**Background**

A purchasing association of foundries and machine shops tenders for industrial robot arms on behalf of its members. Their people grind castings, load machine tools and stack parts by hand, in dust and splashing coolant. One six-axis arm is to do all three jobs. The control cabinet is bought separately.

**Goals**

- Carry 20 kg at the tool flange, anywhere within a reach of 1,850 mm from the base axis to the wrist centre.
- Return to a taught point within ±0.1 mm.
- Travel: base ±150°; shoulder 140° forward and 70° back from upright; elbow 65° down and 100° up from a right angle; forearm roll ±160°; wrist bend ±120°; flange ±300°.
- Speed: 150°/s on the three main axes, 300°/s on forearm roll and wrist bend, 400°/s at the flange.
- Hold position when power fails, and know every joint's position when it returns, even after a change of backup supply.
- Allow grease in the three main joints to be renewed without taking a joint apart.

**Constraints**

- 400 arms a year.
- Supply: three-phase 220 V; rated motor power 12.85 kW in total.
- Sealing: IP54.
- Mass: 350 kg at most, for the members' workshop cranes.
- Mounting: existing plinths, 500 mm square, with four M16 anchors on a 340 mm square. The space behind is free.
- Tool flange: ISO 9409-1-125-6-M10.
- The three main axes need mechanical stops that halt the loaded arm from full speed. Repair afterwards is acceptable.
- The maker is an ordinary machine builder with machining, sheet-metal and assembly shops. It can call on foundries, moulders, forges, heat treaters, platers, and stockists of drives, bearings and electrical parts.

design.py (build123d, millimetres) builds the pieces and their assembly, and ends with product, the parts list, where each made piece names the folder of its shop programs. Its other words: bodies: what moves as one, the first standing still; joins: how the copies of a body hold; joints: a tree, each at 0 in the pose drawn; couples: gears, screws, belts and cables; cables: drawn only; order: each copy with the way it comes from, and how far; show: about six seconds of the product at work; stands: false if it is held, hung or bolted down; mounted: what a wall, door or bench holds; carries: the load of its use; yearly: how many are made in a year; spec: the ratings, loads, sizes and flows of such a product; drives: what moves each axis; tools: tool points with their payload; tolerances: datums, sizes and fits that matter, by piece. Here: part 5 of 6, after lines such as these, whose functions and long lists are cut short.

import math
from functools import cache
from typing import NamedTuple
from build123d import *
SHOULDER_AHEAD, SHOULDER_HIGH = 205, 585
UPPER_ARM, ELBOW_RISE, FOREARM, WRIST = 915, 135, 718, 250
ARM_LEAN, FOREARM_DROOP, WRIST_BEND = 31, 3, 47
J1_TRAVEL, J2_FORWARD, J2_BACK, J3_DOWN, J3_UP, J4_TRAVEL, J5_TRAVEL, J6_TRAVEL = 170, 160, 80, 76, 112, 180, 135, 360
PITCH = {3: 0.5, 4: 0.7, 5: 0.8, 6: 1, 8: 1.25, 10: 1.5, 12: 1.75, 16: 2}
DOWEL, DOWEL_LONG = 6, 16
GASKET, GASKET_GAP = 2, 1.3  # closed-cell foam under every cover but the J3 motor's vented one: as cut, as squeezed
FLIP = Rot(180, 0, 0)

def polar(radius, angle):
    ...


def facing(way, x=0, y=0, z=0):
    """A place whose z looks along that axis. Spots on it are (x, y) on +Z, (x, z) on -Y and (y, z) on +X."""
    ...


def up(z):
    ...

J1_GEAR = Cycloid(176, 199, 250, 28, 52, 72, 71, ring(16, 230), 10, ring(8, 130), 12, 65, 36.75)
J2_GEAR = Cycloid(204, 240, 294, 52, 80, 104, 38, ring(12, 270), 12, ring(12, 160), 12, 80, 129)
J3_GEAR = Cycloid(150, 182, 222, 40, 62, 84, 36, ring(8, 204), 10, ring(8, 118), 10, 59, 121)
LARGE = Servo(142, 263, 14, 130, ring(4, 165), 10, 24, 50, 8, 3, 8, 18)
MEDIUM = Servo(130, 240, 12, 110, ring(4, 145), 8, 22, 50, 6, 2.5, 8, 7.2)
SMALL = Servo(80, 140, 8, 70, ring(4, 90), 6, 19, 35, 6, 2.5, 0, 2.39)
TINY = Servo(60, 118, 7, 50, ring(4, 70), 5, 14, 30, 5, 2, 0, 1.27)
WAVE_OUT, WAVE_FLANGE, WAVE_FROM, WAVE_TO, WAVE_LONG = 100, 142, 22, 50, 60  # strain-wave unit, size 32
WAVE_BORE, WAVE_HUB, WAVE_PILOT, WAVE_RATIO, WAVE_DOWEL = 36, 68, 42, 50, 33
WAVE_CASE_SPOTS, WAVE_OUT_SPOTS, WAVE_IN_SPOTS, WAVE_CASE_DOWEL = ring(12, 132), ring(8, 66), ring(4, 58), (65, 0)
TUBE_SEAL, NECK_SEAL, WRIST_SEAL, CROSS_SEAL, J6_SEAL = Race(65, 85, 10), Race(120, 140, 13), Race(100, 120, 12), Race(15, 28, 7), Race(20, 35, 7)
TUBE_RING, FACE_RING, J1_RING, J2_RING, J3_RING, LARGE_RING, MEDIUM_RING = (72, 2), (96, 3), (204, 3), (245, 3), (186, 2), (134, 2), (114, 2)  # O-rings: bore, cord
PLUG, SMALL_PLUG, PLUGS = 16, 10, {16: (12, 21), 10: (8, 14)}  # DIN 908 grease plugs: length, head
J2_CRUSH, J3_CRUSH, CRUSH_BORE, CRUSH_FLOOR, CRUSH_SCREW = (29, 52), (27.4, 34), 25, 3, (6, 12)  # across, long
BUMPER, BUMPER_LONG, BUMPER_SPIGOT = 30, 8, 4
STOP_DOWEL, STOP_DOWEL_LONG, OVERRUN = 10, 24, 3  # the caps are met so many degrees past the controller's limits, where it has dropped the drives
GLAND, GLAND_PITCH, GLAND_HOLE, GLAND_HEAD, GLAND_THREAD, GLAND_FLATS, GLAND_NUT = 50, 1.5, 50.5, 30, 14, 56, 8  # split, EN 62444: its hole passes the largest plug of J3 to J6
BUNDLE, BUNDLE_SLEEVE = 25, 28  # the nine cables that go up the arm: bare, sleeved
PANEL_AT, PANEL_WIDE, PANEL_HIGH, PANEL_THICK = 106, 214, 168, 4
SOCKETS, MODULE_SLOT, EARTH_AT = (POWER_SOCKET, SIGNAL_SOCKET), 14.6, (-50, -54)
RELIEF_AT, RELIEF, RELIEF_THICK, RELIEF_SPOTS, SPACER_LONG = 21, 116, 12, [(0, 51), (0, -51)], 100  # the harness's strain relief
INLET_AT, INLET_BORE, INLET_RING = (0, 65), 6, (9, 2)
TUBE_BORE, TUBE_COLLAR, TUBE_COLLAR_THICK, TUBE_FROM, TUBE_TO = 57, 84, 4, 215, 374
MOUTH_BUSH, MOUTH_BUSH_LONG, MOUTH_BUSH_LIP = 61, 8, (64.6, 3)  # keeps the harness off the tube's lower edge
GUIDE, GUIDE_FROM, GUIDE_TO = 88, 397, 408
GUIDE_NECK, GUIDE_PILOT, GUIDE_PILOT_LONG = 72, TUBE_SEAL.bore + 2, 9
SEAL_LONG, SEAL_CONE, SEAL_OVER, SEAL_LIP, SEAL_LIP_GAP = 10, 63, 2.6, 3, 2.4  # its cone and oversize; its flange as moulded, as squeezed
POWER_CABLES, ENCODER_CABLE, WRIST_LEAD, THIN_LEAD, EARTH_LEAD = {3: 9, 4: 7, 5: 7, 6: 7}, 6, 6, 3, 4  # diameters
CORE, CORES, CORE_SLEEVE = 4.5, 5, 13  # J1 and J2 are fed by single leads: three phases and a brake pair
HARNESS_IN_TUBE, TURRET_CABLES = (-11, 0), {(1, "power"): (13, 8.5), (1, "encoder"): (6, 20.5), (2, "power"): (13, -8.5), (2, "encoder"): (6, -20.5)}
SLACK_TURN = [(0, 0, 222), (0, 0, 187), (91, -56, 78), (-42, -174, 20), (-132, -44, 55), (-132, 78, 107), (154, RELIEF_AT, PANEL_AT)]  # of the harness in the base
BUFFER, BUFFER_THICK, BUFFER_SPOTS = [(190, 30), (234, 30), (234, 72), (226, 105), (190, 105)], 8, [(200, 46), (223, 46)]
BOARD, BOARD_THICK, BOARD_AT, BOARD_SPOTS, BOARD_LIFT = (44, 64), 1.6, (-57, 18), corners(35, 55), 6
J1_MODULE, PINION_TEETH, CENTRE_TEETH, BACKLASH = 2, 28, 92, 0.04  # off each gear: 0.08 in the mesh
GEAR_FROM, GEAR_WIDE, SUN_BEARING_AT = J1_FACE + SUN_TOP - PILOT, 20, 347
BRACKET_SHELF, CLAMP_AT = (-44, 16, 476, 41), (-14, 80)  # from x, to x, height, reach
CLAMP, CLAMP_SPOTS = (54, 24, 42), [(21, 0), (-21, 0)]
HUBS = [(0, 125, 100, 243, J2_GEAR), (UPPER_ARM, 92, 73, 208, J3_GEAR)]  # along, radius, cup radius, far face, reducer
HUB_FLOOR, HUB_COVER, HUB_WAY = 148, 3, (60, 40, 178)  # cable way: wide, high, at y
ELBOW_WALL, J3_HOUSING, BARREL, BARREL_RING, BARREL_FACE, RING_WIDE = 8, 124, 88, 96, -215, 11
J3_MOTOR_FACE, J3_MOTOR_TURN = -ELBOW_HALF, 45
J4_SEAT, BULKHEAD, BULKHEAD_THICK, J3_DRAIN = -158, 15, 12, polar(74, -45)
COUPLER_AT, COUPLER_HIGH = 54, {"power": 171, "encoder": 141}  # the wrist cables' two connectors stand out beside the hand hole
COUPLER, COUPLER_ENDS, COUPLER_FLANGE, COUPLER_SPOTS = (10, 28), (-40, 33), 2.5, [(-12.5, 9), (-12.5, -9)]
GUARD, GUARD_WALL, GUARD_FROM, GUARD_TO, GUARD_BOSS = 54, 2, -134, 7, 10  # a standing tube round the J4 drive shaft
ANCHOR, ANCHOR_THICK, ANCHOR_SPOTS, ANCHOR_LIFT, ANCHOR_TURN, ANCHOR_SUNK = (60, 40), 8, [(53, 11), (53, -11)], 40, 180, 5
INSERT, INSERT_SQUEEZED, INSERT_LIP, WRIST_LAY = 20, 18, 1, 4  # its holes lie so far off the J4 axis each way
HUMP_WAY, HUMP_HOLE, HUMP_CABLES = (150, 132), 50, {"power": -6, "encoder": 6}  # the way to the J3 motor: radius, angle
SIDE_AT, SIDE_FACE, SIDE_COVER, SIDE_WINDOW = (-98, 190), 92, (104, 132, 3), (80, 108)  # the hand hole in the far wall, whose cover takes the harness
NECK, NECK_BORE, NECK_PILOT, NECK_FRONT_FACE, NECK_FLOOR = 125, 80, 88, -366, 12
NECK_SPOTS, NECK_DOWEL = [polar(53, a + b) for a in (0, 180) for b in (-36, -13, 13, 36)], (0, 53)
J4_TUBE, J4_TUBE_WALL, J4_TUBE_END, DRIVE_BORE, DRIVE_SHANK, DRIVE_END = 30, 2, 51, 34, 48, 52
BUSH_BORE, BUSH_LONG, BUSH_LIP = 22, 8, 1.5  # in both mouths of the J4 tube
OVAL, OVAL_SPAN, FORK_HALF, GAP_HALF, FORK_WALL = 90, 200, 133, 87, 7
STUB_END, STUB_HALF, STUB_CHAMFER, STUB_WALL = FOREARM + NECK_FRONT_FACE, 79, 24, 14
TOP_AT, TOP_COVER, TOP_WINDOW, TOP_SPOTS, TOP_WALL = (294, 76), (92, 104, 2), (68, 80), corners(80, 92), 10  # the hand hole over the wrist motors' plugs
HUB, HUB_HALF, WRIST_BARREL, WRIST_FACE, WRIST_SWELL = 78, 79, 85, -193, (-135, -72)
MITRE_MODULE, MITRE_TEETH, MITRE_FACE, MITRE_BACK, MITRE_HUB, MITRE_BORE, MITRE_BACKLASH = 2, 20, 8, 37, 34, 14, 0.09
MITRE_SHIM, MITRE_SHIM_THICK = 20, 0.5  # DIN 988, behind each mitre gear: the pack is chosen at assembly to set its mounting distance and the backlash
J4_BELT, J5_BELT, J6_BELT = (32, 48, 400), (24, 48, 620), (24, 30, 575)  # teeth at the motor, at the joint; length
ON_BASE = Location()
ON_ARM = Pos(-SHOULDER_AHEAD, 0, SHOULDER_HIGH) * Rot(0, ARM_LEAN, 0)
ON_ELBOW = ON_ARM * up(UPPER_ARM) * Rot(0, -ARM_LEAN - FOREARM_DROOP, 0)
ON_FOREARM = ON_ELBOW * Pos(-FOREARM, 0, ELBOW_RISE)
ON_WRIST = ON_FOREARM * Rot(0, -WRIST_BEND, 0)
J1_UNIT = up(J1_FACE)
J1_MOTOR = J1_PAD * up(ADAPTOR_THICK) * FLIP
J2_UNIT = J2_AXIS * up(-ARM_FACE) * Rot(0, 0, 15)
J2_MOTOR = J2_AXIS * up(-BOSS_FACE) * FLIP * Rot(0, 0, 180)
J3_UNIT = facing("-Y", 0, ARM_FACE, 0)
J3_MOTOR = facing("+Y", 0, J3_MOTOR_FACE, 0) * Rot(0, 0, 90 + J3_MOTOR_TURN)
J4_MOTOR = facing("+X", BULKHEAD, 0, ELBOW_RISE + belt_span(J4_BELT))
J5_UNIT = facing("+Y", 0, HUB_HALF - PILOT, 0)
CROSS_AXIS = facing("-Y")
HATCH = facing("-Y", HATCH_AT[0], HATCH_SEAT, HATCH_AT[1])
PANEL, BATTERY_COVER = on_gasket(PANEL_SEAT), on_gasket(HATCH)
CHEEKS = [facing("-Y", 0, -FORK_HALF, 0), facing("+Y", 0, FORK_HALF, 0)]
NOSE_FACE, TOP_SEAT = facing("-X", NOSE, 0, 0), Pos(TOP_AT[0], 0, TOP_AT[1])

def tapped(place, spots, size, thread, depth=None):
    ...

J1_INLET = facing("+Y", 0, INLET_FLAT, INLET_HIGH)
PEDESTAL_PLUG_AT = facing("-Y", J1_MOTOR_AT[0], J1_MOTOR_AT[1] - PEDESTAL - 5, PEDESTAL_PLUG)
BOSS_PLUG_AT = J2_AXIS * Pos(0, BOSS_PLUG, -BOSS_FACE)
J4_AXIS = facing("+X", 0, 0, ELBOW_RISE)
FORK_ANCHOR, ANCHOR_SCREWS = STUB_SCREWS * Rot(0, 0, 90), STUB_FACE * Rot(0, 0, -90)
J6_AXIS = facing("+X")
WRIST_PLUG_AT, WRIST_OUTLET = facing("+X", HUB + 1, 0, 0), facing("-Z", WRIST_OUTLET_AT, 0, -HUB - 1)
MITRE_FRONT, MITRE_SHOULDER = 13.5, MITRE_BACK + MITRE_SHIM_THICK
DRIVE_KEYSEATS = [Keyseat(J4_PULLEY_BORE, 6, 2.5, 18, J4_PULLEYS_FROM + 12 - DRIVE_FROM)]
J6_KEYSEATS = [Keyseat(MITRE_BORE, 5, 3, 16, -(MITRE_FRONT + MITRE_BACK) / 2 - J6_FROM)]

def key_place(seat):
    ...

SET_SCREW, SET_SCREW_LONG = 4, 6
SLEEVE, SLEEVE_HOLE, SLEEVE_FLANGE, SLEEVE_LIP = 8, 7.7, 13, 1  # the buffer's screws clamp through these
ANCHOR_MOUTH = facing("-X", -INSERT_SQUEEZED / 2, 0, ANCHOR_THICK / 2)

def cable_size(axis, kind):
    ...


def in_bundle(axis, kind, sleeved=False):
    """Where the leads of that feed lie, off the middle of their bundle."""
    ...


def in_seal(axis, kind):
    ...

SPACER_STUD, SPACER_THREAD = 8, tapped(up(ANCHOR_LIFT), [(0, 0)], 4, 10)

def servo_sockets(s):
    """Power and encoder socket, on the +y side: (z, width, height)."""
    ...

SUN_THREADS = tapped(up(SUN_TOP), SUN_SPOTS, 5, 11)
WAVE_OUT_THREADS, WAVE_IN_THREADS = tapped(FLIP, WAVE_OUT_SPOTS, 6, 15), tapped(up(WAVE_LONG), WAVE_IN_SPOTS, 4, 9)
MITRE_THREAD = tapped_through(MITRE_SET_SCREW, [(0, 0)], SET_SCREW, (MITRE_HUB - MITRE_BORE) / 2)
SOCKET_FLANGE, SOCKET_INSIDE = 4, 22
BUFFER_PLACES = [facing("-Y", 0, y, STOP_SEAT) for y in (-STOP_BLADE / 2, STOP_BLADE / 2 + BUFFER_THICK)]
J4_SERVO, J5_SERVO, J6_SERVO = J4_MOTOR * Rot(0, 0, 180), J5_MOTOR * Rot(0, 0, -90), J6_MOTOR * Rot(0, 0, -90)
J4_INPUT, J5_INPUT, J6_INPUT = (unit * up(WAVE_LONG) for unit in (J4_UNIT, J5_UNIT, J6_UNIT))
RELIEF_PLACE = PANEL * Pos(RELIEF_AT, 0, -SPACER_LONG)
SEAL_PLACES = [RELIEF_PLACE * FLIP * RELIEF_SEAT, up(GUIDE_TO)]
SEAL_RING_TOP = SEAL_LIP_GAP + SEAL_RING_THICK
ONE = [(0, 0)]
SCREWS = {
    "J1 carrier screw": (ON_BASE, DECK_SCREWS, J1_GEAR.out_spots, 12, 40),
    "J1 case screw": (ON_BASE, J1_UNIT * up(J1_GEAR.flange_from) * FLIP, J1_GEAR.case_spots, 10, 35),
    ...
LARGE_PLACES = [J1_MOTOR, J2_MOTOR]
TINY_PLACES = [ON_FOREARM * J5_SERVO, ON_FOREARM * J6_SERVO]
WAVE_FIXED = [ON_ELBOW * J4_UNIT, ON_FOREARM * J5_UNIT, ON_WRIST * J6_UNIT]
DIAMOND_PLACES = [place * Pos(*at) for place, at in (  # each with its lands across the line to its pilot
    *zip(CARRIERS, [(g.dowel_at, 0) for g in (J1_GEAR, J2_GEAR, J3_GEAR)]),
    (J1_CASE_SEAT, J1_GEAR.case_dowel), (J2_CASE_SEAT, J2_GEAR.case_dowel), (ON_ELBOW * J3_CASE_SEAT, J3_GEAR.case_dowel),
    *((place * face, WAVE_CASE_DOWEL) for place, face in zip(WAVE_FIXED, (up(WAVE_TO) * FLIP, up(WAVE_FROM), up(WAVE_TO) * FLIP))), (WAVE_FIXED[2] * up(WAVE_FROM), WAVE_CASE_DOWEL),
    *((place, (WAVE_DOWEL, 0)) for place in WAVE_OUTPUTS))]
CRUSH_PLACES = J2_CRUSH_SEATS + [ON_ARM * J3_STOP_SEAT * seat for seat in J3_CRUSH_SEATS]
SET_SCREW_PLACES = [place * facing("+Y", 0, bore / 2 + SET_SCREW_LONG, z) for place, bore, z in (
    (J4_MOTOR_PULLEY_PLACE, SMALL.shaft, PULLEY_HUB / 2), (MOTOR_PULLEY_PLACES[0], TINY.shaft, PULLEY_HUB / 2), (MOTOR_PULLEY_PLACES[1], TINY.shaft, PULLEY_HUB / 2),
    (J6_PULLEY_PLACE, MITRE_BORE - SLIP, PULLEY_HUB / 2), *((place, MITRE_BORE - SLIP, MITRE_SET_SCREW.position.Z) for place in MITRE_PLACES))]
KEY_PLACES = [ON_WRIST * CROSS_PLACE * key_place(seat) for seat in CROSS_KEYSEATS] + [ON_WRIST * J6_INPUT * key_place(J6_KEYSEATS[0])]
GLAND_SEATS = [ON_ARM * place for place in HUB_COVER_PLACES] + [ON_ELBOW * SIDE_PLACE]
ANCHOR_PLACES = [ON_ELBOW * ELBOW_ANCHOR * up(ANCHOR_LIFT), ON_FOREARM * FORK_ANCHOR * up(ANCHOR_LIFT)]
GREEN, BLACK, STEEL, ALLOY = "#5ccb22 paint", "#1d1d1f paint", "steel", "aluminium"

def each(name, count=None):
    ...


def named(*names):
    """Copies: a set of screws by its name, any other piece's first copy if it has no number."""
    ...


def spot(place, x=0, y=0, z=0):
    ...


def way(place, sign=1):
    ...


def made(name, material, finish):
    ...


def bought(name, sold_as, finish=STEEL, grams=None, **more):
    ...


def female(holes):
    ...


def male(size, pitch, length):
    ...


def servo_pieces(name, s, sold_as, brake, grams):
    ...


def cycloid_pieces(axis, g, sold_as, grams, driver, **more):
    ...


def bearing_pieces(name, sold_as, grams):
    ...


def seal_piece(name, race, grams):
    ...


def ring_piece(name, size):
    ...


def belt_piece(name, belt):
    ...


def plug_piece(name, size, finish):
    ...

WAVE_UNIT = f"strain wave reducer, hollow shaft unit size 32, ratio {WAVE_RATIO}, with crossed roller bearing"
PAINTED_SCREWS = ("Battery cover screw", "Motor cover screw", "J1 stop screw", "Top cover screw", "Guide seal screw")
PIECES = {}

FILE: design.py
for entry in [
    *(made(name, "ductile iron", GREEN) for name in ("Base", "Turret")), made("J1 stop", "cast steel", GREEN),
    # A356 is ordered from the foundry in temper T6
    *(made(name, "aluminium A356", GREEN) for name in ("Upper arm", "Elbow housing", "Motor cover", "Rear cover", "Forearm", "Oval cover", "Wrist body", "J3 stop")),
    *(made(name, "aluminium 6061-T6", GREEN) for name in ("Collar", "Neck", "Wrist cap", "Battery cover", "Cable guide")),
    *(made(name, "aluminium 6061-T6", ALLOY) for name in ("Trunnion", "Bearing carrier", "Relief plate", "Anchor plate", "J4 motor pulley", "J4 pulley", "Wrist motor pulley", "J5 pulley", "J6 pulley")),
    *(made(name, "steel C45", GREEN) for name in ("J1 dog", "J2 stop")),
    *(made(name, "steel C45", STEEL) for name in ("J6 shaft", "Cross shaft")),
    *(made(name, "steel C45", "blackened steel") for name in ("J1 cable tube", "J4 drive shaft")),
    *(made(name, "case-hardening steel 16MnCr5", STEEL) for name in ("Centre gear", "J1 pinion")),
    *(made(name, "mild steel S235", GREEN) for name in ("Connector panel", "Cable bracket", "Shoulder cover", "Elbow hub cover", "Nose cover", "Side cover", "Top cover", "Seal ring", "J2 crush tube", "J3 crush tube")),
    *(made(name, "mild steel S235", "zinc steel") for name in ("J4 motor plate", "Wrist motor plate", "Battery strap", "Anchor cap")),
    *(made(f"{name} gasket", "foam", "black rubber") for name in ("Floor", "Panel", "Battery", "Shoulder", "Elbow hub", "Rear", "Side", "Top", "Nose", "Oval")),
    made("Seal sleeve", "bearing steel 100Cr6", STEEL), made("Shaft guard", "aluminium 6061-T6", ALLOY),
    made("J1 motor plate", "aluminium 6061-T6", BLACK), made("Tool flange", "alloy steel 42CrMo4", "blackened steel"),
    made("J4 cable tube", "stainless steel 304", "stainless steel"), made("Floor cover", "aluminium 5052-H32", ALLOY),
    made("Stop buffer", "rubber NBR", "#5ccb22 rubber"), made("Battery board", "FR4", "green"),
    servo_pieces("Large", LARGE, "4.7 kW 18 N m at 2500 rpm, to 4000 rpm", 25, 15500), servo_pieces("J3", MEDIUM, "1.9 kW 7.2 N m at 2500 rpm, to 4000 rpm", 12, 9000),
    servo_pieces("J4", SMALL, "750 W 2.39 N m, to 6000 rpm", 3, 3000), servo_pieces("Wrist", TINY, "400 W 1.27 N m, to 6000 rpm", 1.5, 1500),
    cycloid_pieces("J1", J1_GEAR, "hollow, 120C class, 1176 N m, tilting moment 3920 N m and 7840 for a moment", 20000, ("sun sleeve", 580), threads=female(SUN_THREADS)),
    cycloid_pieces("J2", J2_GEAR, "1960 N m", 29000, ("input gear", 1150)), cycloid_pieces("J3", J3_GEAR, "784 N m", 13100, ("input gear", 1450)),
    bought("Flexspline", WAVE_UNIT, grams=600), bought("Crossed roller bearing", WAVE_UNIT, "blackened steel", 950),
    bought("Circular spline", WAVE_UNIT, grams=1100, threads=female(WAVE_OUT_THREADS)), bought("Wave generator", WAVE_UNIT, grams=450, threads=female(WAVE_IN_THREADS)),
    bearing_pieces("Sun", "ball bearing 6816, 80x100x10", 150), bearing_pieces("Drive", "ball bearing 6809-2RS, 45x58x7", 40),
    bearing_pieces("Fork", "ball bearing 6910-2RS, 50x72x12", 130), bearing_pieces("Cross", "ball bearing 6002-2RS, 15x32x9", 30), bearing_pieces("J6", "ball bearing 6204-2RS, 20x47x14", 106),
    bearing_pieces("Pinion", "ball bearing 6008, 40x68x15", 190), bearing_pieces("Neck", "ball bearing 6822-2RS, 110x140x16", 500),
    seal_piece("Tube seal", TUBE_SEAL, 35), seal_piece("Neck seal", NECK_SEAL, 70), seal_piece("Wrist seal", WRIST_SEAL, 65), seal_piece("Cross seal", CROSS_SEAL, 5), seal_piece("J6 seal", J6_SEAL, 8),
    ring_piece("Carrier O-ring", FACE_RING), ring_piece("J1 O-ring", J1_RING), ring_piece("J2 O-ring", J2_RING), ring_piece("J3 O-ring", J3_RING),
    ring_piece("Motor O-ring", LARGE_RING), ring_piece("J3 motor O-ring", MEDIUM_RING), ring_piece("Pad O-ring", MEDIUM_RING), ring_piece("Tube O-ring", TUBE_RING), ring_piece("Inlet O-ring", INLET_RING),
    belt_piece("J4 belt", J4_BELT), belt_piece("J5 belt", J5_BELT), belt_piece("J6 belt", J6_BELT),
    bought("Mitre gear", f"Zerol mitre gear module {MITRE_MODULE}, {MITRE_TEETH} teeth, hardened and ground, bore {MITRE_BORE} with keyway", grams=140, threads=female(MITRE_THREAD._replace(thread=(MITRE_HUB - MITRE_BORE) / 2))),
    bought("Mitre shim", f"shim ring DIN 988 {MITRE_BORE}x{MITRE_SHIM}x{MITRE_SHIM_THICK}, from a set of 0.1 to 1", grams=0.6),
    bought("Key", "parallel key DIN 6885 A 5x5x16", grams=3), bought("J4 key", "parallel key DIN 6885 A 6x4x18, low", grams=3),
    bought("J4 circlip", "spiral circlip 42x0.8, light duty", "blackened steel", 2, flexible=True), bought("Cross circlip", "circlip DIN 471 15x1", "blackened steel", 1, flexible=True),
    bought("Set screw", f"ISO4026 M{SET_SCREW}x{SET_SCREW_LONG}", "blackened steel"), bought("Dowel", f"ISO2338 {DOWEL}x{DOWEL_LONG}"),
    bought("Stop dowel", f"ISO2338 {STOP_DOWEL}x{STOP_DOWEL_LONG}"), bought("Diamond pin", f"locating pin, straight, hardened, {DOWEL} x {DOWEL_LONG}, g6, with a diamond head"),
    bought("Bumper", f"push-in polyurethane buffer {BUMPER} x {BUMPER_LONG}, 95 Shore A, for a bore of {CRUSH_BORE}", "black rubber", 9, material="TPU"),
    bought("Crush screw", f"ISO4762 M{CRUSH_SCREW[0]}x{CRUSH_SCREW[1]}", "blackened steel"),
    bought("Standoff", f"STANDOFF M3x{PANEL_THICK + BOARD_LIFT}", "zinc steel"),
    plug_piece("Hub plug", PLUG, "zinc steel"), plug_piece("Grease plug", SMALL_PLUG, GREEN),
    bought("J2 washer", "ISO7089 M12", "blackened steel"), bought("J3 washer", "hardened washer ISO 7092, 10.5x18x1.6", "blackened steel", 2),
    bought("Forearm washer", "ISO7089 M6", "blackened steel"), bought("Wrist washer", "ISO7089 M6", "blackened steel"),
    bought("Anchor spacer", f"hexagon spacer M4, {ANCHOR_LIFT} long, male and female", "zinc steel", 13, threads=[male(4, PITCH[4], SPACER_STUD), *female(SPACER_THREAD)]),
    bought("Forearm spacer", f"hexagon spacer M4, {ANCHOR_LIFT} long, tapped through", "zinc steel", 10, threads=female(tapped(up(ANCHOR_LIFT), ONE, 4, ANCHOR_LIFT))),
    bought("Clamp nut", "ISO7040 M5", "zinc steel"), bought("Earth nut", "ISO4032 M6", "zinc steel"), bought("Earth lug", "ring terminal DIN 46234, M6, 6 mm2, toothed", "zinc steel", 2, material="copper"),
    bought("Spacer", f"hexagon spacer M5, {SPACER_LONG} long, tapped through", "zinc steel", 28, threads=female(tapped(up(SPACER_LONG), ONE, 5, SPACER_LONG))),
    bought("Buffer sleeve", f"flanged compression limiter for M6, {SLEEVE} x {BUFFER_THICK}", "zinc steel", 2),
    bought("Harness seal", f"split multi-hole gland insert {TUBE_BORE}, conical, with flange, one hole punched 0.5 under size for each cable, IP65", "black rubber", 45, material="rubber NBR"),
    bought("Mouth bush", f"push-in edge bush {MOUTH_BUSH} x {TUBE_BORE}, rounded mouth", "white plastic", 6, material="PA6"),
    bought("Wrist coupler", "multipole power connector, 12 poles at 4.2 pitch, keyed and latched, flange mount, 600 V 9 A", "white plastic", 20),
    bought("Encoder coupler", "screened multipole signal connector, 15 poles, metal shell with screen clamps, keyed and latched, flange mount", "zinc steel", 35),
    bought("Grommet", f"split cable grommet {HUMP_HOLE} for a wall of {ELBOW_WALL}, punched for two cables", "black rubber", 35, material="rubber NBR"),
    bought("Anchor grommet", f"split strain-relief insert {INSERT} x {INSERT} for four cables of {WRIST_LEAD}", "black rubber", 4, material="rubber NBR"),
    bought("Tube bush", f"snap-in edge bush {J4_TUBE - 2 * J4_TUBE_WALL} x {BUSH_BORE}, rounded mouth", "white plastic", 2, material="PA6"),
    bought("Harness gland", f"split cable gland M{GLAND}x{GLAND_PITCH} with strain relief for {BUNDLE_SLEEVE} mm, IP54", "black plastic", 60, material="PA6", threads=[male(GLAND, GLAND_PITCH, GLAND_THREAD)]),
    bought("Gland nut", f"lock nut M{GLAND}x{GLAND_PITCH} for a cable gland", "black plastic", 8, material="PA6", threads=[{**male(GLAND, GLAND_PITCH, -GLAND_NUT), "male": False}]),
    bought("Harness clamp", f"split harness clamp DIN 3015, {BUNDLE_SLEEVE} mm", "black plastic", 35, material="PP"),
    bought("Heavy connector", "heavy-duty connector, size 24B bulkhead housing with latches, 400 V, 33 poles and earth in keyed modules: three of 2 x 70 A, one of 3 x 40 A and 4 x 10 A, a double one of 20 x 16 A", "grey paint", 380),
    bought("Signal connector", "heavy-duty connector, size 16B bulkhead housing with latches and screen bar, 48 poles in four keyed modules of 12 x 10 A", "grey paint", 260),
    bought("Battery", "lithium battery pack ER26500, 3.6 V primary, with leads and plug", "blue plastic", 55),
    *(bought(name, f"ISO4762 M{size}x{length}", GREEN if name in PAINTED_SCREWS else "blackened steel") for name, (*_, size, length) in SCREWS.items()),
]:
    PIECES |= entry


def servo_fixed(name, k=1):
    return [f"{name} servo {part}-{k}" for part in ("housing", "stator", "brake", "encoder")]


def servo_whole(name, k=1):
    return servo_fixed(name, k) + [f"{name} servo rotor-{k}"]


def cycloid_fixed(axis):
    return [f"{axis} reducer case-1", *each(f"{axis} main bearing", 2)]


def wave_fixed(k):
    return [f"Flexspline-{k}", f"Crossed roller bearing-{k}"]


def wave_whole(k):
    return wave_fixed(k) + [f"Wave generator-{k}", f"Circular spline-{k}"]


J2_WASHERS, J3_WASHERS = each("J2 washer", len(J2_GEAR.out_spots)), each("J3 washer", len(J3_GEAR.out_spots))
FOREARM_WASHERS, WRIST_WASHERS = each("Forearm washer", len(NECK_SPOTS)), each("Wrist washer", len(WAVE_OUT_SPOTS))
# A belt runs round its pulleys, but is listed with the link that carries them
BODIES = {
    "base": named("Base", "J1 reducer carrier"),
    "turret": named("Turret", *cycloid_fixed("J1"), *cycloid_fixed("J2"), *servo_fixed("Large", 1), *servo_fixed("Large", 2), "Sun bearing outer", "Tube seal", "J1 dog", "J1 motor plate",
                    "Cable bracket", "Harness clamp", "J1 O-ring", "J2 O-ring", *each("Motor O-ring", 2), "Grease plug-1", "Grease plug-3", "Grease plug-4", "Pad O-ring", "Cable guide", "Harness seal-2", *each("Clamp nut", 2), "J1 case screw", "J1 motor screw", "Dog screw",
                    "Bracket screw", "Clamp screw", "J2 case screw", "J2 motor screw", "Pinion bearing outer", "Diamond pin-4", "Diamond pin-5", "Seal ring-2", "Guide seal screw",
                    *each("J2 crush tube", 2), "Crush screw-1", "Crush screw-2", "Bumper-1", "Bumper-2"),
    "J1 sun": named("J1 sun sleeve", "Centre gear", "Sun bearing inner", "Centre gear screw"),
    "J1 rotor": named("Large servo rotor-1", "J1 pinion", "Pinion bearing inner", "Pinion screw"),
    "J2 rotor": named("Large servo rotor-2", "J2 input gear", "J2 input screw"),
    "upper arm": named("Upper arm", "J2 reducer carrier", "J3 reducer carrier", "Shoulder cover", "Elbow hub cover", *each("J2 stop", 2), "J3 stop", "Diamond pin-2", "Diamond pin-3",
                       "Carrier O-ring-2", "Carrier O-ring-3", *each("Hub plug", 2), "J2 carrier screw", "J3 carrier screw", "Shoulder cover screw", "Hub cover screw", "J2 stop screw", "J3 stop screw",
                       *J2_WASHERS, *J3_WASHERS, "Earth lug-3", "Arm earth screw", "Shoulder gasket", "Elbow hub gasket", *each("Harness gland", 2), *each("Gland nut", 2),
                       *each("Stop dowel", 2), *each("J3 crush tube", 2), "Crush screw-3", "Crush screw-4", "Bumper-3", "Bumper-4"),
    "elbow": named("Elbow housing", *cycloid_fixed("J3"), *servo_fixed("J3"), *servo_fixed("J4"), *wave_fixed(1), "Motor cover", "Rear cover", "Grommet", "J4 motor plate", "J4 belt",
                   "Drive bearing outer", "Collar", "Neck seal", "J3 O-ring", "J3 motor O-ring", "J3 case screw", "J3 motor screw", "Motor cover screw", "Rear cover screw",
                   "J4 unit screw", "J4 motor screw", "J4 plate screw", "Collar screw", "Grease plug-5", "Wrist coupler", "Encoder coupler", "Coupler screw", "Diamond pin-6", "Diamond pin-7",
                   "Rear gasket", "Side gasket", "Side cover", "Side cover screw", "Harness gland-3", "Gland nut-3", "Shaft guard", "Neck bearing outer",
                   "Anchor plate-1", "Anchor grommet-1", "Anchor cap-1", *each("Anchor spacer", 2), "Elbow anchor screw", "Elbow cap screw", "Dowel-2"),
    "J3 rotor": named("J3 servo rotor", "J3 input gear", "J3 input screw"),
    "J4 rotor": named("J4 servo rotor", "J4 motor pulley", "Set screw-1"),
    "J4 input": named("Wave generator-1", "J4 drive shaft", "J4 pulley", "J4 key", "J4 circlip", "Drive bearing inner", "J4 shaft screw"),
    "forearm": named("Forearm", "Neck", "Circular spline-1", "J4 cable tube", "Diamond pin-11", "Nose cover", *each("Oval cover", 2), *servo_fixed("Wrist", 1), *servo_fixed("Wrist", 2), *wave_fixed(2),
                     *each("Wrist motor plate", 2), "J5 belt", "J6 belt", "Bearing carrier", "Fork bearing outer", "Wrist seal-1", "Neck screw", "Forearm screw", "Nose cover screw",
                     "J5 unit screw", "Carrier screw", "J5 motor screw", "J6 motor screw", "J5 plate screw", "J6 plate screw", "Near cover screw", "Far cover screw",
                     "Neck bearing inner", "Seal sleeve", *each("Tube bush", 2), "Diamond pin-8", "Dowel-1", *FOREARM_WASHERS, "Nose gasket", "Top gasket", *each("Oval gasket", 2), "Top cover", "Top cover screw",
                     "Anchor plate-2", "Anchor grommet-2", "Anchor cap-2", *each("Forearm spacer", 2), "Forearm anchor screw", "Forearm plate screw", "Forearm cap screw"),
    "J5 rotor": named("Wrist servo rotor-1", "Wrist motor pulley-1", "Set screw-2"),
    "J5 input": named("Wave generator-2", "J5 pulley", "J5 pulley screw"),
    "J6 rotor": named("Wrist servo rotor-2", "Wrist motor pulley-2", "Set screw-3"),
    "wrist": named("Wrist body", "Circular spline-2", "Diamond pin-12", "Trunnion", "Fork bearing inner", *each("Cross bearing outer", 2), "J6 bearing outer", *wave_fixed(3), "Wrist cap", "Wrist seal-2",
                   "Grease plug-2", "Grease plug-7", "Cross seal", "J6 seal", "Diamond pin-9", "Diamond pin-10", *WRIST_WASHERS, "Wrist screw", "Trunnion screw", "J6 unit screw"),
    "cross shaft": named("Cross shaft", "J6 pulley", "Mitre gear-1", "Mitre shim-1", "Key-1", "Key-2", "Set screw-4", "Set screw-5", *each("Cross bearing inner", 2), "Cross circlip"),
    "J6 input": named("Wave generator-3", "J6 shaft", "Mitre gear-2", "Mitre shim-2", "Key-3", "Set screw-6", "J6 bearing inner", "J6 shaft screw"),
    "flange": named("Tool flange", "Circular spline-3", "Diamond pin-13", "Flange screw"),
}

# Lip seals, bushes, bumpers, dowels and standoffs bring their own oversize, and are drawn at their nominal sizes
PRESSED = [("Cable guide", "Turret"), ("Sun bearing inner", "Centre gear"), ("Tube seal", "Turret"), ("J6 seal", "Wrist body"), ("Mouth bush", "J1 cable tube"),
           *zip(each("Bumper", 4), each("J2 crush tube", 2) + each("J3 crush tube", 2)), *((bush, "J4 cable tube") for bush in each("Tube bush", 2)),
           ("Pinion bearing inner", "J1 pinion"), ("Neck bearing inner", "Neck"), ("Seal sleeve", "Neck"), ("Cross seal", "Trunnion"), *((dowel, "Upper arm") for dowel in each("Stop dowel", 2)),
           *zip(each("Buffer sleeve", 4), sorted(2 * each("Stop buffer", 2))),
           ("Drive bearing inner", "J4 drive shaft"), ("Neck seal", "Collar"), ("J4 cable tube", "Neck"),
           ("Fork bearing inner", "Trunnion"), ("Wrist seal-1", "Forearm"), ("Wrist seal-2", "Wrist cap"),
           ("J6 bearing inner", "J6 shaft"), *((ring, "Cross shaft") for ring in each("Cross bearing inner", 2)),
           *((ring, "Trunnion") for ring in each("Cross bearing outer", 2)), *((standoff, "Connector panel") for standoff in each("Standoff", 4)),
           ("Dowel-1", "Neck"), ("Dowel-2", "Collar")]
# The outer rings of the pinion's and the J6 shaft's bearings slide dry in their H7 seats, and come out with the motor or reducer that locates them.
# These others slide to their places in a retaining compound of the grade that lets go again
BEDDED = [("Sun bearing outer", "Turret"), ("Drive bearing outer", "Elbow housing"), ("Fork bearing outer", "Bearing carrier"), ("Neck bearing outer", "Collar"), ("Shaft guard", "Elbow housing")]
# So do the diamond pins, which are pushed in and turned to their line by hand: no press force goes through a reducer's bearings
BEDDED += zip(each("Diamond pin", len(DIAMOND_PLACES)), [*(f"J{k} reducer {part}" for part in ("carrier", "case") for k in (1, 2, 3)),
                                                         "Flexspline-1", "Crossed roller bearing-2", "Flexspline-3", "Crossed roller bearing-3", *each("Circular spline", 3)])
CLIPPED = [("J4 circlip", "J4 drive shaft"), ("Cross circlip", "Cross shaft"), ("Grommet", "Elbow housing")]
JOINS = [[*named(*pair), how] for how, pairs in (("press", PRESSED), ("glue", BEDDED), ("snap", CLIPPED)) for pair in pairs]


def hinge(name, on, moves, place, travel=None):
    return {"name": name, "type": "hinge", "on": on, "moves": moves, "at": spot(place), "axis": way(place), **({"range": travel} if travel else {})}


ELBOW_BEND = ARM_LEAN + FOREARM_DROOP
JOINTS = [
    hinge("J1", "base", "turret", J1_UNIT * up(J1_GEAR.width / 2), [-J1_TRAVEL, J1_TRAVEL]),
    hinge("J2", "turret", "upper arm", J2_UNIT * up(J2_GEAR.width / 2) * FLIP, [-J2_FORWARD - ARM_LEAN, J2_BACK - ARM_LEAN]),
    hinge("J3", "upper arm", "elbow", ON_ELBOW * J3_UNIT * up(J3_GEAR.width / 2) * FLIP, [ELBOW_BEND - J3_DOWN, ELBOW_BEND + J3_UP]),
    hinge("J4", "elbow", "forearm", WAVE_FIXED[0] * up(WAVE_LONG / 2), [-J4_TRAVEL, J4_TRAVEL]),
    hinge("J5", "forearm", "wrist", ON_FOREARM * facing("+Y"), [WRIST_BEND - J5_TRAVEL, WRIST_BEND + J5_TRAVEL]),
    hinge("J6", "wrist", "flange", WAVE_FIXED[2] * up(WAVE_LONG / 2), [-J6_TRAVEL, J6_TRAVEL]),
    hinge("J1 sun", "turret", "J1 sun", up(GEAR_FROM)),
    hinge("J1 rotor", "turret", "J1 rotor", J1_MOTOR * FLIP),
    hinge("J2 rotor", "turret", "J2 rotor", J2_MOTOR),
    hinge("J3 rotor", "elbow", "J3 rotor", ON_ELBOW * J3_MOTOR),
    hinge("J4 input", "elbow", "J4 input", ON_ELBOW * J4_INPUT),
    hinge("J4 rotor", "elbow", "J4 rotor", ON_ELBOW * J4_MOTOR),
    hinge("J5 input", "forearm", "J5 input", ON_FOREARM * J5_INPUT),
    hinge("J5 rotor", "forearm", "J5 rotor", TINY_PLACES[0]),
    hinge("J6 input", "wrist", "J6 input", ON_WRIST * J6_INPUT),
    hinge("cross shaft", "wrist", "cross shaft", ON_WRIST * CROSS_AXIS * up(HUB_HALF)),
    hinge("J6 rotor", "forearm", "J6 rotor", TINY_PLACES[1]),
]
J1_STAGE = CENTRE_TEETH / PINION_TEETH
WAVE_TURNS = WAVE_RATIO + 1  # with the flexspline held and the circular spline as the output
COUPLES = [
    {"follows": "J1 sun", "drive": "J1", "ratio": -J1_GEAR.ratio, "between": named("J1 sun sleeve", "J1 reducer carrier"), "unit": True},
    {"follows": "J1 rotor", "drive": "J1 sun", "ratio": -J1_STAGE, "between": named("J1 pinion", "Centre gear")},
    {"follows": "J2 rotor", "drive": "J2", "ratio": J2_GEAR.ratio, "between": named("J2 input gear", "J2 reducer carrier"), "unit": True},
    {"follows": "J3 rotor", "drive": "J3", "ratio": -J3_GEAR.ratio, "between": named("J3 input gear", "J3 reducer carrier"), "unit": True},
    *({"follows": f"J{k + 3} input", "drive": f"J{k + 3}", "ratio": WAVE_TURNS, "between": [f"Wave generator-{k}", f"Circular spline-{k}"], "unit": True} for k in (1, 2, 3)),
    {"follows": "J4 rotor", "drive": "J4 input", "between": named("J4 motor pulley", "J4 pulley"), "belt": "J4 belt-1"},
    {"follows": "J5 rotor", "drive": "J5 input", "between": named("Wrist motor pulley-1", "J5 pulley"), "belt": "J5 belt-1"},
    {"follows": "cross shaft", "drive": "J6 input", "ratio": 1, "between": each("Mitre gear", 2)},
    {"follows": "J6 rotor", "drive": "cross shaft", "between": named("Wrist motor pulley-2", "J6 pulley"), "belt": "J6 belt-1"},
]


def drive(joint, name, k, s, ratio, efficiency, limits, speed, **more):
    """Rated and peak are the motor's through its gearing, or the reducer's own limits where those are lower."""
    rated = s.torque * ratio * efficiency
    return {"joint": joint, "by": [f"{name} servo stator-{k}", f"{name} servo rotor-{k}"], "rated": int(min(rated, limits[0])), "peak": int(min(3 * rated, limits[1])), "speed": speed, "brake": True, **more}


# The controller ramps each axis to its speed in 0.5 s, and more slowly as the arm stretches out. Stretched level with its payload, the arm asks about 1,500 N m of J2's 1,960
WAVE_LIMITS = (99, 281)
DRIVES = [drive("J1", "Large", 1, LARGE, J1_GEAR.ratio * J1_STAGE, 0.8, (1176, 2450), 175), drive("J2", "Large", 2, LARGE, J2_GEAR.ratio, 0.85, (1960, 3920), 175),
          drive("J3", "J3", 1, MEDIUM, J3_GEAR.ratio, 0.85, (784, 1960), 180), drive("J4", "J4", 1, SMALL, WAVE_TURNS * J4_BELT[1] / J4_BELT[0], 0.75, WAVE_LIMITS, 330),
          drive("J5", "Wrist", 1, TINY, WAVE_TURNS * J5_BELT[1] / J5_BELT[0], 0.75, WAVE_LIMITS, 330),
          drive("J6", "Wrist", 2, TINY, WAVE_TURNS * J6_BELT[1] / J6_BELT[0], 0.72, WAVE_LIMITS, 450, **{"with": "J5"})]


# ---- Order of assembly. The faces round the wrist's grease room get flange sealant, and the room semi-fluid grease to two thirds.
# The harness comes ready plugged. The modules of its base connectors pass the seal rings and the J1 tube; its other plugs pass the holes of glands and grommets, which are split and follow, as the seals do.
# The motors and couplers are plugged through the two hand holes, whose covers go on last
def put(names, place=None, sign=1, travel=80):
    """Those pieces come from the side that the place's z looks to, or from the other."""
    names = [names] if isinstance(names, str) else names
    copies = [copy for name in names for copy in ([name] if name.startswith("@") else named(name))]
    return {"put": copies, **({"from": way(place, sign), "travel": travel} if place else {})}


def fasten(name, further=15):
    link, place, _, _, length = SCREWS[name]
    return put(name, link * place, travel=length + further)


def group(name, *steps):
    return {"group": name, "steps": list(steps)}


def wind(belt):
    return {"put": named(belt), "in_place": "wound"}


def crush_tube(name, k):
    place = CRUSH_PLACES[k - 1]
    return [put(name, place, travel=15), put(f"Crush screw-{k}", place, travel=J2_CRUSH[1] + CRUSH_SCREW[1]), put(f"Bumper-{k}", place, travel=15)]


def anchor(link, k):
    """It is clamped on the wrist's leads outside the robot."""
    mouth = ANCHOR_PLACES[k - 1] * ANCHOR_MOUTH
    return [put(f"Anchor plate-{k}"), put(f"Anchor grommet-{k}", mouth, travel=25), put(f"Anchor cap-{k}", mouth, travel=15), fasten(f"{link} cap screw")]


def under_pad(name, rise):
    """It comes down on to the J1 axis from beside the motor's pad."""
    return {"put": named(name), "path": [[0, 0, rise + 2], [110, 60, 0]]}


def cover(name, gasket, place, screws, travel=80):
    return [put(gasket, place, travel=travel), put(name, place, travel=travel), fasten(screws, 30)]


def gland(name, k):
    """The cover, with its gland."""
    seat = GLAND_SEATS[k - 1]
    return group(name, put(name), put(f"Harness gland-{k}", seat, travel=25), put(f"Gland nut-{k}", seat, -1, 25))


def races(name, k=1):
    return [f"{name} bearing inner-{k}", f"{name} bearing outer-{k}"]


UP, J2_FAR, J3_FAR = Location(), J2_MOTOR, ON_ELBOW * J3_MOTOR
TOP_REACH = STUB_END - STUB_WALL - TOP_AT[0] - TOP_WINDOW[0] / 2 + 9  # from the stub's wall to under the hand hole
J4_REAR, FORK_FAR, J6_REAR = ON_ELBOW * J4_AXIS, ON_FOREARM * J5_UNIT, ON_WRIST * J6_AXIS
THROUGH_HUB = [way(J6_REAR, MITRE_SHOULDER - MITRE_FRONT + 2), way(FORK_FAR, -FORK_HALF - MITRE_HUB)]  # between the J6 shaft's end and the trunnion's bore


def wrist_motor(k):
    axis, place = f"J{k + 4}", TINY_PLACES[k - 1]
    return [group(f"{axis} motor", put(servo_whole("Wrist", k)), put(f"Wrist motor plate-{k}", place), fasten(f"{axis} motor screw", 110),
                  put(f"Wrist motor pulley-{k}", place), put(f"Set screw-{k + 1}", SET_SCREW_PLACES[k], travel=30)),
            put(f"@{axis} motor", place, travel=150), fasten(f"{axis} plate screw"), wind(f"{axis} belt")]


ORDER = [
    group("J1 reducer", put([*cycloid_fixed("J1"), "J1 reducer carrier", "J1 sun sleeve"]), put("Diamond pin-1", UP, -1), put("Diamond pin-4", UP), put("Centre gear", UP), fasten("Centre gear screw"), put(races("Sun"), UP)),
    group("turret", put("Turret"), under_pad("Cable guide", GUIDE_PILOT_LONG), put("Tube seal", UP, -1, 140), put("J1 O-ring", UP, -1), put("@J1 reducer", UP, -1, 130), fasten("J1 case screw", 30),
          put("J1 dog", UP, -1, 30), fasten("Dog screw")),
    group("J1 tube", put("J1 cable tube"), put("Mouth bush", UP, -1, 15)),
    group("pedestal", put("Base"), fasten("Base earth screw"), put("Earth lug-1", UP, -1, 15), put("Earth nut-1", UP, -1, 15), put("Tube O-ring", UP), put("@J1 tube", UP),
          put(["Carrier O-ring-1", "Inlet O-ring"], UP, 1, 180), put("@turret", UP, 1, 190), fasten("J1 carrier screw", 200), put("Floor gasket", UP, -1, 20), put("Floor cover", UP, -1, 20), fasten("Floor cover screw")),
    put("@pedestal"), under_pad("Harness seal-2", SEAL_LONG), under_pad("Seal ring-2", 0), fasten("Guide seal screw", 40),
    put("Grease plug-4", UP, 1, 30), put("Grease plug-6", J1_INLET, travel=30), *crush_tube("J2 crush tube-1", 1), *crush_tube("J2 crush tube-2", 2),

    group("J1 stop", put("J1 stop"), put("Stop buffer-1", BUFFER_PLACES[0]), put("Stop buffer-2", BUFFER_PLACES[0], -1),
          put(each("Buffer sleeve", 4)[:2], BUFFER_PLACES[0]), put(each("Buffer sleeve", 4)[2:], BUFFER_PLACES[0], -1), fasten("Near buffer screw"), fasten("Far buffer screw")),
    put("@J1 stop", PANEL, 1, 130), fasten("J1 stop screw"),
    put("Pad O-ring", UP), put("J1 motor plate", UP), put("Motor O-ring-1", UP),
    group("pinion", put("J1 pinion"), put(races("Pinion"), UP, 1, 120)),
    group("J1 motor", put(servo_whole("Large", 1)), put("@pinion", UP, -1), fasten("Pinion screw", 80)),
    put("@J1 motor", UP, 1, 160), fasten("J1 motor screw", 250), put("Grease plug-1", PEDESTAL_PLUG_AT, travel=30),
    put("J2 O-ring", J2_FAR, 1, 100),
    group("J2 reducer", put([*cycloid_fixed("J2"), "J2 reducer carrier", "J2 input gear"]), put("Diamond pin-2", J2_FAR), put("Diamond pin-5", J2_FAR, -1)),
    put("@J2 reducer", J2_FAR, 1, 180), fasten("J2 case screw", 60),
    put("Grease plug-3", BOSS_PLUG_AT, travel=30), put("Motor O-ring-2", J2_FAR, -1), put(servo_whole("Large", 2), J2_FAR, -1, 120), fasten("J2 motor screw", 250), fasten("J2 input screw", 120),
    group("bracket", put("Cable bracket"), put("Harness clamp", UP, -1), fasten("Clamp screw"), put(each("Clamp nut", 2), UP, 1, 20)),
    put("@bracket", J2_FAR, 1, 140), fasten("Bracket screw"),
    group("J3 stop", put("J3 stop"), *crush_tube("J3 crush tube-1", 3), *crush_tube("J3 crush tube-2", 4)),
    group("upper arm", put("Upper arm"), put(["Carrier O-ring-2", "Carrier O-ring-3", *each("J2 stop", 2), *each("Stop dowel", 2)], J2_FAR, -1), put("@J3 stop", J2_FAR, -1),
          fasten("J2 stop screw"), fasten("J3 stop screw")),
    put("@upper arm", J2_FAR, 1, 160), put(J2_WASHERS, J2_FAR, 1, 100), fasten("J2 carrier screw", 80), put("Hub plug-1", J2_FAR, 1, 110),
    put("Earth lug-3", J2_FAR, 1, 100), fasten("Arm earth screw", 100),
    group("J3 reducer", put([*cycloid_fixed("J3"), "J3 reducer carrier", "J3 input gear"]), put("Diamond pin-3", J3_FAR), put("Diamond pin-6", J3_FAR, -1)),
    group("J4 reducer", put(wave_whole(1)), put("Diamond pin-11", J4_REAR, -1), put("Diamond pin-7", J4_REAR), put("J4 drive shaft", J4_REAR), fasten("J4 shaft screw", 200)),
    group("J4 motor", put(servo_whole("J4")), put("J4 motor plate", J4_REAR), fasten("J4 motor screw", 135), put("J4 motor pulley", J4_REAR), put("Set screw-1", SET_SCREW_PLACES[0], travel=30)),
    group("elbow", put("Elbow housing"), put("J3 O-ring", J3_FAR), put("@J3 reducer", J3_FAR, 1, 200), fasten("J3 case screw", 50),
          put("Grease plug-5", J3_FAR, -1, 30), put("J3 motor O-ring", J3_FAR, -1), put(servo_whole("J3"), J3_FAR, -1), fasten("J3 motor screw", 230), fasten("J3 input screw", 165),
          put("Shaft guard", J4_REAR, 1, 220), put("Grommet", J3_FAR, -1, 25),
          put("@J4 reducer", J4_REAR, -1, 290), fasten("J4 unit screw", 40), put(races("Drive"), J4_REAR, 1, 130),
          put("J4 key", ON_ELBOW * J4_INPUT * key_place(DRIVE_KEYSEATS[0]), travel=20), put(["Wrist coupler", "Encoder coupler"], J4_REAR, 1, 100), fasten("Coupler screw", 70),
          put("J4 pulley", J4_REAR, 1, 110), put("J4 circlip", J4_REAR),
          put("@J4 motor", J4_REAR, 1, 260), fasten("J4 plate screw", 70), wind("J4 belt")),
    put("@elbow", J3_FAR, -1, 150), put(J3_WASHERS, J3_FAR), fasten("J3 carrier screw", 70), put("Hub plug-2", J3_FAR, 1, 90),
    group("collar", put("Collar"), put(races("Neck"), J4_REAR, -1), put("Neck seal", J4_REAR, -1), put("Dowel-2", J4_REAR, 1, 15)),
    group("neck", put("Neck"), put("Seal sleeve", J4_REAR, 1, 100), put("@collar", J4_REAR, 1, 100), put("J4 cable tube", J4_REAR), put("Tube bush-1", J4_REAR, 1, 20), put(["Tube bush-2", "Dowel-1"], J4_REAR, -1, 170)),
    put("@neck", J4_REAR, -1, 380), fasten("Collar screw", 45), fasten("Neck screw", 160),
    group("elbow anchor", *anchor("Elbow", 1)),
    put(each("Anchor spacer", 2), J4_REAR), put("@elbow anchor", J4_REAR), fasten("Elbow anchor screw"),
    group("forearm anchor", *anchor("Forearm", 2), put(each("Forearm spacer", 2), J4_REAR, 1, 15), fasten("Forearm plate screw")),
    group("forearm", put("Forearm"), {"put": ["@forearm anchor"], "path": [way(J4_REAR, -TOP_REACH), way(ON_FOREARM, 2 * STUB_HALF)]}, fasten("Forearm anchor screw")),
    put("@forearm", J4_REAR, -1), put(FOREARM_WASHERS, J4_REAR, -1, 170), fasten("Forearm screw", 170), *cover("Nose cover", "Nose gasket", ON_FOREARM * NOSE_FACE, "Nose cover screw", 290),
    group("wrist body", put("Wrist body"), put("J6 seal", J6_REAR, -1, 170)),
    put("Wrist seal-1", FORK_FAR), put("@wrist body", J4_REAR, -1, 200),
    group("J5 reducer", put(wave_whole(2)), put(["Diamond pin-12", "Diamond pin-8"], FORK_FAR, -1)),
    put("@J5 reducer", FORK_FAR), fasten("J5 unit screw"), put(WRIST_WASHERS, FORK_FAR, -1, 200), fasten("Wrist screw", 200), put("J5 pulley", FORK_FAR), fasten("J5 pulley screw"),
    group("J6 reducer", put(wave_whole(3)), put(["Diamond pin-13", "Diamond pin-10"], J6_REAR, -1), put("Diamond pin-9", J6_REAR), put("J6 shaft", J6_REAR), fasten("J6 shaft screw", 150), put(races("J6"), J6_REAR)),
    put("@J6 reducer", J6_REAR, -1, 200), put("Wrist cap", J6_REAR, -1), fasten("J6 unit screw"), put("Wrist seal-2", J6_REAR, -1), put("Tool flange", J6_REAR, -1), fasten("Flange screw", 25),
    {"put": ["Mitre shim-2"], "path": THROUGH_HUB}, {"put": ["Key-3"], "path": [way(KEY_PLACES[2], J6_KEYSEATS[0].deep + 1), *THROUGH_HUB]},
    {"put": ["Mitre gear-2"], "path": THROUGH_HUB}, put("Set screw-6", SET_SCREW_PLACES[5], travel=HUB),
    group("sealed trunnion", put("Trunnion"), put("Cross seal", FORK_FAR, 1, 30)),
    group("trunnion", put("Cross shaft"), put(races("Cross", 1), FORK_FAR, -1, 130), put("@sealed trunnion", FORK_FAR, -1, 130), put(races("Cross", 2), FORK_FAR, -1), put("Cross circlip", FORK_FAR, -1), put(races("Fork"), FORK_FAR, -1),
          put("Mitre shim-1", FORK_FAR), put(["Key-1", "Key-2"], KEY_PLACES[0], travel=15), put("Mitre gear-1", FORK_FAR), put("Set screw-5", SET_SCREW_PLACES[4], travel=30)),
    put("@trunnion", FORK_FAR, -1, 140), fasten("Trunnion screw", 50),
    put("Bearing carrier", FORK_FAR, -1), fasten("Carrier screw"), put("J6 pulley", FORK_FAR, -1), put("Set screw-4", SET_SCREW_PLACES[3], travel=25),
    put("Grease plug-2", ON_WRIST * WRIST_PLUG_AT, travel=40), put("Grease plug-7", ON_WRIST * WRIST_OUTLET, travel=40),
    *wrist_motor(1), *wrist_motor(2),
    *cover("Oval cover-1", "Oval gasket-1", ON_FOREARM * CHEEKS[0], "Near cover screw"), *cover("Oval cover-2", "Oval gasket-2", FORK_FAR, "Far cover screw"),
    put("Motor cover", J3_FAR, -1, 290), fasten("Motor cover screw"),
    gland("Shoulder cover", 1), gland("Elbow hub cover", 2), gland("Side cover", 3),
    *cover("@Shoulder cover", "Shoulder gasket", J2_FAR, "Shoulder cover screw"), *cover("@Elbow hub cover", "Elbow hub gasket", J2_FAR, "Hub cover screw"),
    *cover("Rear cover", "Rear gasket", J4_REAR, "Rear cover screw"), *cover("@Side cover", "Side gasket", J3_FAR, "Side cover screw"), *cover("Top cover", "Top gasket", ON_FOREARM, "Top cover screw"),
    group("relief", put("Relief plate"), put("Harness seal-1", PANEL, -1, 20), put("Seal ring-1", PANEL, -1, 20), fasten("Relief seal screw")),
    group("panel", put("Connector panel"), put(each("Standoff", 4), PANEL), put("Battery board", PANEL, -1), fasten("Board screw"), put(["Heavy connector", "Signal connector"], PANEL),
          fasten("Connector screw", 30), fasten("Earth screw"), put("Earth lug-2", PANEL, -1, 20), put("Earth nut-2", PANEL, -1, 20),
          put(each("Spacer", 2), PANEL, -1, 20), fasten("Spacer screw"), put("@relief", PANEL, -1, 20), fasten("Relief screw")),
    *cover("@panel", "Panel gasket", PANEL, "Panel screw", 140),
    group("batteries", put("Battery cover"), put("Battery-1", HATCH, -1), put("Battery-2", HATCH, -1), put("Battery strap", HATCH, -1), fasten("Strap screw", 30)),
    *cover("@batteries", "Battery gasket", HATCH, "Battery cover screw"),
]

# ---- Cables
# Rails, all from the cabinet, which holds the six servo drives, the brake relays and the stop button that drops their contactor:
#   motors    3 x 220 V from each axis's drive, through the power connector and that axis's power leads, with earth:
#             J1, J2 22.5 A, 45 A peak, single leads of 4 mm2, on the six 70 A poles; J3 9 A, 24 A peak, 4 x 1.5 mm2, on the three 40 A poles;
#             J4 4 A, 12 A peak, J5 and J6 2.6 A, 8 A peak, 4 x 0.75 mm2, on nine of the twenty 16 A poles
#             the J1 to J3 windings give 0.8 N m an ampere, and 182 V of back EMF at the top speed of the fastest, J2
#   brakes    24 V, 0.3 to 0.9 A each, from a relay for each axis, on a pair with its power leads; with no current they hold
#             J1 and J2 on the four 10 A poles, J3 to J6 on eight 16 A poles: 30 of the power connector's 33 poles are taken, and the earths go to its frame
#   encoders  5 V, 0.1 A each, and RS-485, from each axis's drive, through the signal connector and that axis's screened encoder cable
#   backup    3.6 V, 30 uA an encoder: two packs -> a fuse and a diode each on the battery board -> signal connector -> a pair in each encoder cable
#             with the screens, seven poles an encoder: 42 of the signal connector's 48
#   earth     power connector -> a lead each to the base, the panel and the upper arm; turret, elbow and forearm through the earthed motors bolted to them
# The cabinet's breakers guard each drive and the 24 V supply. The wrist's cables part under the rear cover, which frees the J4 belt: power at one coupler, encoders and their screens at the other.
# The harness is clamped on both sides of each joint, and laid untwisted at the middle of its travel. What moves is bent to 8 diameters or more, and twisted to about half of its rating.
#   J1        1.0 m between the two harness seals, in one wide turn round the base: 170 degrees a metre each way, in torsion cable for 360
#   J2, J3    0.67 m and 0.66 m, in loops whose sleeves are potted at both ends
#   J4        0.47 m between the two anchors, straight but for a slight bow in the neck: 380 degrees a metre, in leads for 720.
#             Each wrist lead is a braid of loose ETFE cores and screened pairs, none over 2.6 thick, and is drawn as one cable
BEND = 3.2  # diameters, where a cable lies still
HARNESS_BEND, SLACK_BEND, BOW_BEND, SLEEVE_FROM = 38, 84, 180, GUIDE_TO + 18
J2_LOOP, J3_LOOP = (450, 110), (450, 105)  # reach in y, radius
FANS, FAN_AT = [(0.7, 2.4, 34, 10), (0.9, 1.45, 9, 23)], PANEL_AT - 7  # behind each connector: how its leads spread across and up; their straight ends
COUPLER_ROWS = {(6, "power"): 6.5, (5, "power"): -6.5, (5, "encoder"): 6.5, (6, "encoder"): -6.5}  # up from the middle of a coupler
NECK_BOW = [(-245, 0), (-319, 16), (-393, 0)]  # along the J4 axis, above it
INSERT_BACK, EARTH_FINISH = PANEL.position.X + PANEL_THICK - SOCKET_INSIDE, "#b5c91e plastic"


def lay(path, radius, shift=(0, 0, 0)):
    """Marks of (body, point, direction) along straight runs between corners of (body, point), joined by bends of that radius, or of the corner's own
    if it has one as a third entry; shift: the cable's place in its bundle."""
    shift, points = Vector(shift), [Vector(corner[1]) for corner in path]
    runs = [(b - a).normalized() for a, b in zip(points, points[1:])]
    marks = [(path[0][0], points[0] + shift, runs[0])]
    for (body, _, *own), corner, before, after in zip(path[1:], points[1:], runs, runs[1:]):
        angle = before.get_angle(after)
        if angle < 3:
            shift = shift.rotate(Axis((0, 0, 0), before.cross(after)), angle) if angle > 0.1 else shift
            marks.append((body, corner + shift, (before + after).normalized()))
            continue
        reach = (own[0] if own else radius) * math.tan(math.radians(angle / 2))
        marks.append((body, corner - before * reach + shift, before))
        shift = shift.rotate(Axis((0, 0, 0), before.cross(after)), angle)
        marks.append((body, corner + after * reach + shift, after))
    return marks + [(path[-1][0], points[-1] + shift, runs[-1])]


def backward(marks):
    return [(body, point, -run) for body, point, run in marks[::-1]]


def on(body, link, *points, bend=0):
    return [(body, spot(link, *point), *([bend] if bend else [])) for point in points]


def cable(across, marks, finish="black rubber"):
    return {"d": across, "finish": finish, "through": [[body, [round(v, 2) for v in point], [round(v, 4) for v in run]] for body, point, run in marks]}


def from_connector(kind, x, y, across):
    """From the back of its connector through the lower harness seal and round the base into the J1 tube; x, y: its hole in both seals."""
    relief, clear = RELIEF_PLACE.position, SEAL_PLACES[0] * up(SEAL_RING_TOP)
    bundle = backward(lay(on("base", ON_BASE, *SLACK_TURN, clear.position), SLACK_BEND, (x, y, 0)))
    _, *held = spot(clear, x, y)
    wide, high, at_seal, at_socket = FANS[kind == "encoder"]
    pole = (SOCKETS[kind == "encoder"].at + wide * (held[0] - relief.Y), FAN_AT + high * (held[1] - relief.Z))
    fan = on("base", ON_BASE, (INSERT_BACK, *pole), (INSERT_BACK - at_socket, *pole), (relief.X + at_seal, *held), (clear.position.X, *held))
    return lay(fan, BEND * across) + bundle[2:-1]


def socket_side(place, s, kind, side, out=0):
    """Where a cable enters the side of a motor's plug."""
    z, wide, high = servo_sockets(s)[kind == "encoder"]
    return spot(place, side * wide * (0.4 if out else 0.5), s.frame / 2 + (out or high / 2), z)


def turret_run(axis, kind, shift=(0, 0)):
    """From above the upper harness seal round the hidden side of its motor."""
    power = kind == "power"
    x, y = TURRET_CABLES[axis, kind]
    end = socket_side(LARGE_PLACES[axis - 1], LARGE, kind, 1 if axis == 1 else -1, 30 * power)
    lane = end[0] + LARGE.frame / 2 - 8
    if axis == 1:
        bends = [(x, y, end[2] - 120), (lane, y - 20, end[2] - 10), (lane, *end[1:])]
    else:
        bends = [(x, y, 470 + 20 * power), (lane, -80, 540 + 20 * power), (lane, end[1], end[2] - 96), (lane, *end[1:])]
    return lay(on("turret", ON_BASE, (x, y, SLEEVE_FROM), *bends, end), BEND * (CORE_SLEEVE if power else ENCODER_CABLE), (*shift, 0))


def to_turret(kind, x, y, across):
    """From its connector to the top of the upper harness seal."""
    return from_connector(kind, x, y, across) + lay(on("turret", ON_BASE, (x, y, GUIDE_TO - SEAL_LONG), (x, y, GUIDE_TO + SEAL_LIP)), 0)


def turret_cables(axis, kind):
    across = cable_size(axis, kind)
    leads = [cable(across, to_turret(kind, *hole, across) + turret_run(axis, kind, shift)) for hole, shift in zip(in_seal(axis, kind), in_bundle(axis, kind, sleeved=True))]
    return leads + [cable(CORE_SLEEVE, turret_run(axis, kind))] * (kind == "power")


CLAMP_HIGH, SIDE_ENTRY = BRACKET_SHELF[2] - CLAMP[2] / 2, SIDE_FACE + GASKET_GAP + SIDE_COVER[2]


def j2_loop(gripped):
    """From the turret's clamp to the shoulder's gland, so far into each."""
    reach, bend = J2_LOOP
    return (on("turret", ON_BASE, (CLAMP_AT[0], CLAMP_AT[1] + CLAMP[1] / 2 - gripped, CLAMP_HIGH), (CLAMP_AT[0], reach, CLAMP_HIGH), (-SHOULDER_AHEAD, reach, SHOULDER_HIGH), bend=bend)
            + on("upper arm", GLAND_SEATS[0], (0, 0, HUB_COVER + GLAND_HEAD - gripped)))


def j3_loop(gripped):
    """From the gland of the arm's upper hub to the elbow's."""
    reach, bend = J3_LOOP
    return (on("upper arm", GLAND_SEATS[1], (0, 0, HUB_COVER + GLAND_HEAD - gripped))
            + on("elbow", ON_ELBOW, (0, reach, 0), (SIDE_AT[0], reach, SIDE_AT[1]), (SIDE_AT[0], SIDE_ENTRY + GLAND_HEAD - gripped, SIDE_AT[1]), bend=bend))


def harness(shift):
    """From the upper harness seal through the clamp, round to the J2 hub, up inside the arm, out of the J3 hub and into the elbow."""
    lane = HUB_WAY[2]
    path = (on("turret", ON_BASE, (*HARNESS_IN_TUBE, GUIDE_TO), (*HARNESS_IN_TUBE, CLAMP_HIGH)) + j2_loop(0)
            + on("upper arm", ON_ARM, (0, lane, 0), (0, lane, 2 * HUBS[0][1]), (0, lane - 7, UPPER_ARM - 2 * HUBS[1][1]), (0, lane - 7, UPPER_ARM))
            + j3_loop(0) + on("elbow", ON_ELBOW, (SIDE_AT[0], SIDE_ENTRY, SIDE_AT[1])))
    return lay(path, HARNESS_BEND, (*shift, 0))[2:]


def in_elbow(axis, kind, across, x, z):
    """On from the elbow's gland, where it lies at x, z, to its motor or coupler."""
    power, entry = kind == "power", (x, SIDE_ENTRY, z)
    if axis == 3:
        along, wide, high = servo_sockets(MEDIUM)[not power]
        hump = lambda radius, y: (polar(radius, HUMP_WAY[1])[0], y, polar(radius, HUMP_WAY[1])[1])
        plug, radius, under = J3_MOTOR_FACE + along, HUMP_WAY[0] + HUMP_CABLES[kind], (x - 8 - 6 * (not power), 36, ELBOW_RISE - GUARD / 2 - 12)
        last = [hump(78, plug + wide / 2 + 22), hump(78, plug + wide / 2)] if power else [hump(106, plug + 55), hump(106, plug), hump(MEDIUM.frame / 2 + high, plug)]
        path = [entry, (x, under[1], z), under, (under[0], -24, under[2]), hump(radius, -60), hump(radius, -125), *last]
    elif axis == 4:
        end = socket_side(J4_SERVO, SMALL, kind, -1)
        path = [entry, (x, 55, z), (end[0], end[1] + 16, end[2]), end]
    else:
        row, plug = (COUPLER_AT, COUPLER_HIGH[kind] + COUPLER_ROWS[axis, kind]), BULKHEAD + COUPLER_ENDS[0]
        path = [entry, (x, COUPLER_AT - 2 * (axis == 6), z), (plug - 12, *row), (plug, *row)]
    return lay(on("elbow", ON_ELBOW, *path), BEND * across)[1:]


def wrist_cable(axis, kind):
    """From its coupler through the elbow's anchor, the J4 tube and the forearm's anchor to its motor."""
    power, side, servo = kind == "power", 1 if axis == 5 else -1, J5_SERVO if axis == 5 else J6_SERVO
    along, _, high = servo_sockets(TINY)[not power]
    y, z, bend = WRIST_LAY * side, WRIST_LAY if power else -WRIST_LAY, BEND * WRIST_LEAD
    row, gripped = (COUPLER_AT, COUPLER_HIGH[kind] + COUPLER_ROWS[axis, kind]), ANCHOR_LIFT + ANCHOR_THICK
    turn_at = BULKHEAD + gripped + bend + 2 - 1.5 * side
    rear = on("elbow", ON_ELBOW, (BULKHEAD + COUPLER_ENDS[1], *row), (turn_at, *row), (turn_at, y, ELBOW_RISE + z), (BULKHEAD, y, ELBOW_RISE + z))
    held = (FORK_ANCHOR * up(gripped)).position.X
    neck = on("forearm", ON_FOREARM, (FOREARM + J4_SEAT - WAVE_TO - NECK_FLOOR, 0, 0), *((FOREARM + at, 0, rise) for at, rise in NECK_BOW), (held, 0, 0))
    if power:
        end = socket_side(servo, TINY, kind, side)
        bends = [(held - bend - 1, y, z), (held - bend - 1, y, 54), (*end[:2], 54)]
    else:
        end = spot(servo, 0, TINY.frame / 2 + high, along)
        bends = [(held - 10.5, y, z), (end[0] + 10.5, *end[1:])]
    shift = (ON_FOREARM * Pos(0, y, z)).position - ON_FOREARM.position
    return cable(WRIST_LEAD, lay(rear, bend) + lay(neck, BOW_BEND, shift) + lay(on("forearm", ON_FOREARM, (held, y, z), *bends, end), bend)[1:])


def in_harness(axis, kind):
    """Its marks from the connector to the elbow's gland."""
    return to_turret(kind, *in_seal(axis, kind)[0], cable_size(axis, kind)) + harness(*in_bundle(axis, kind, sleeved=True))
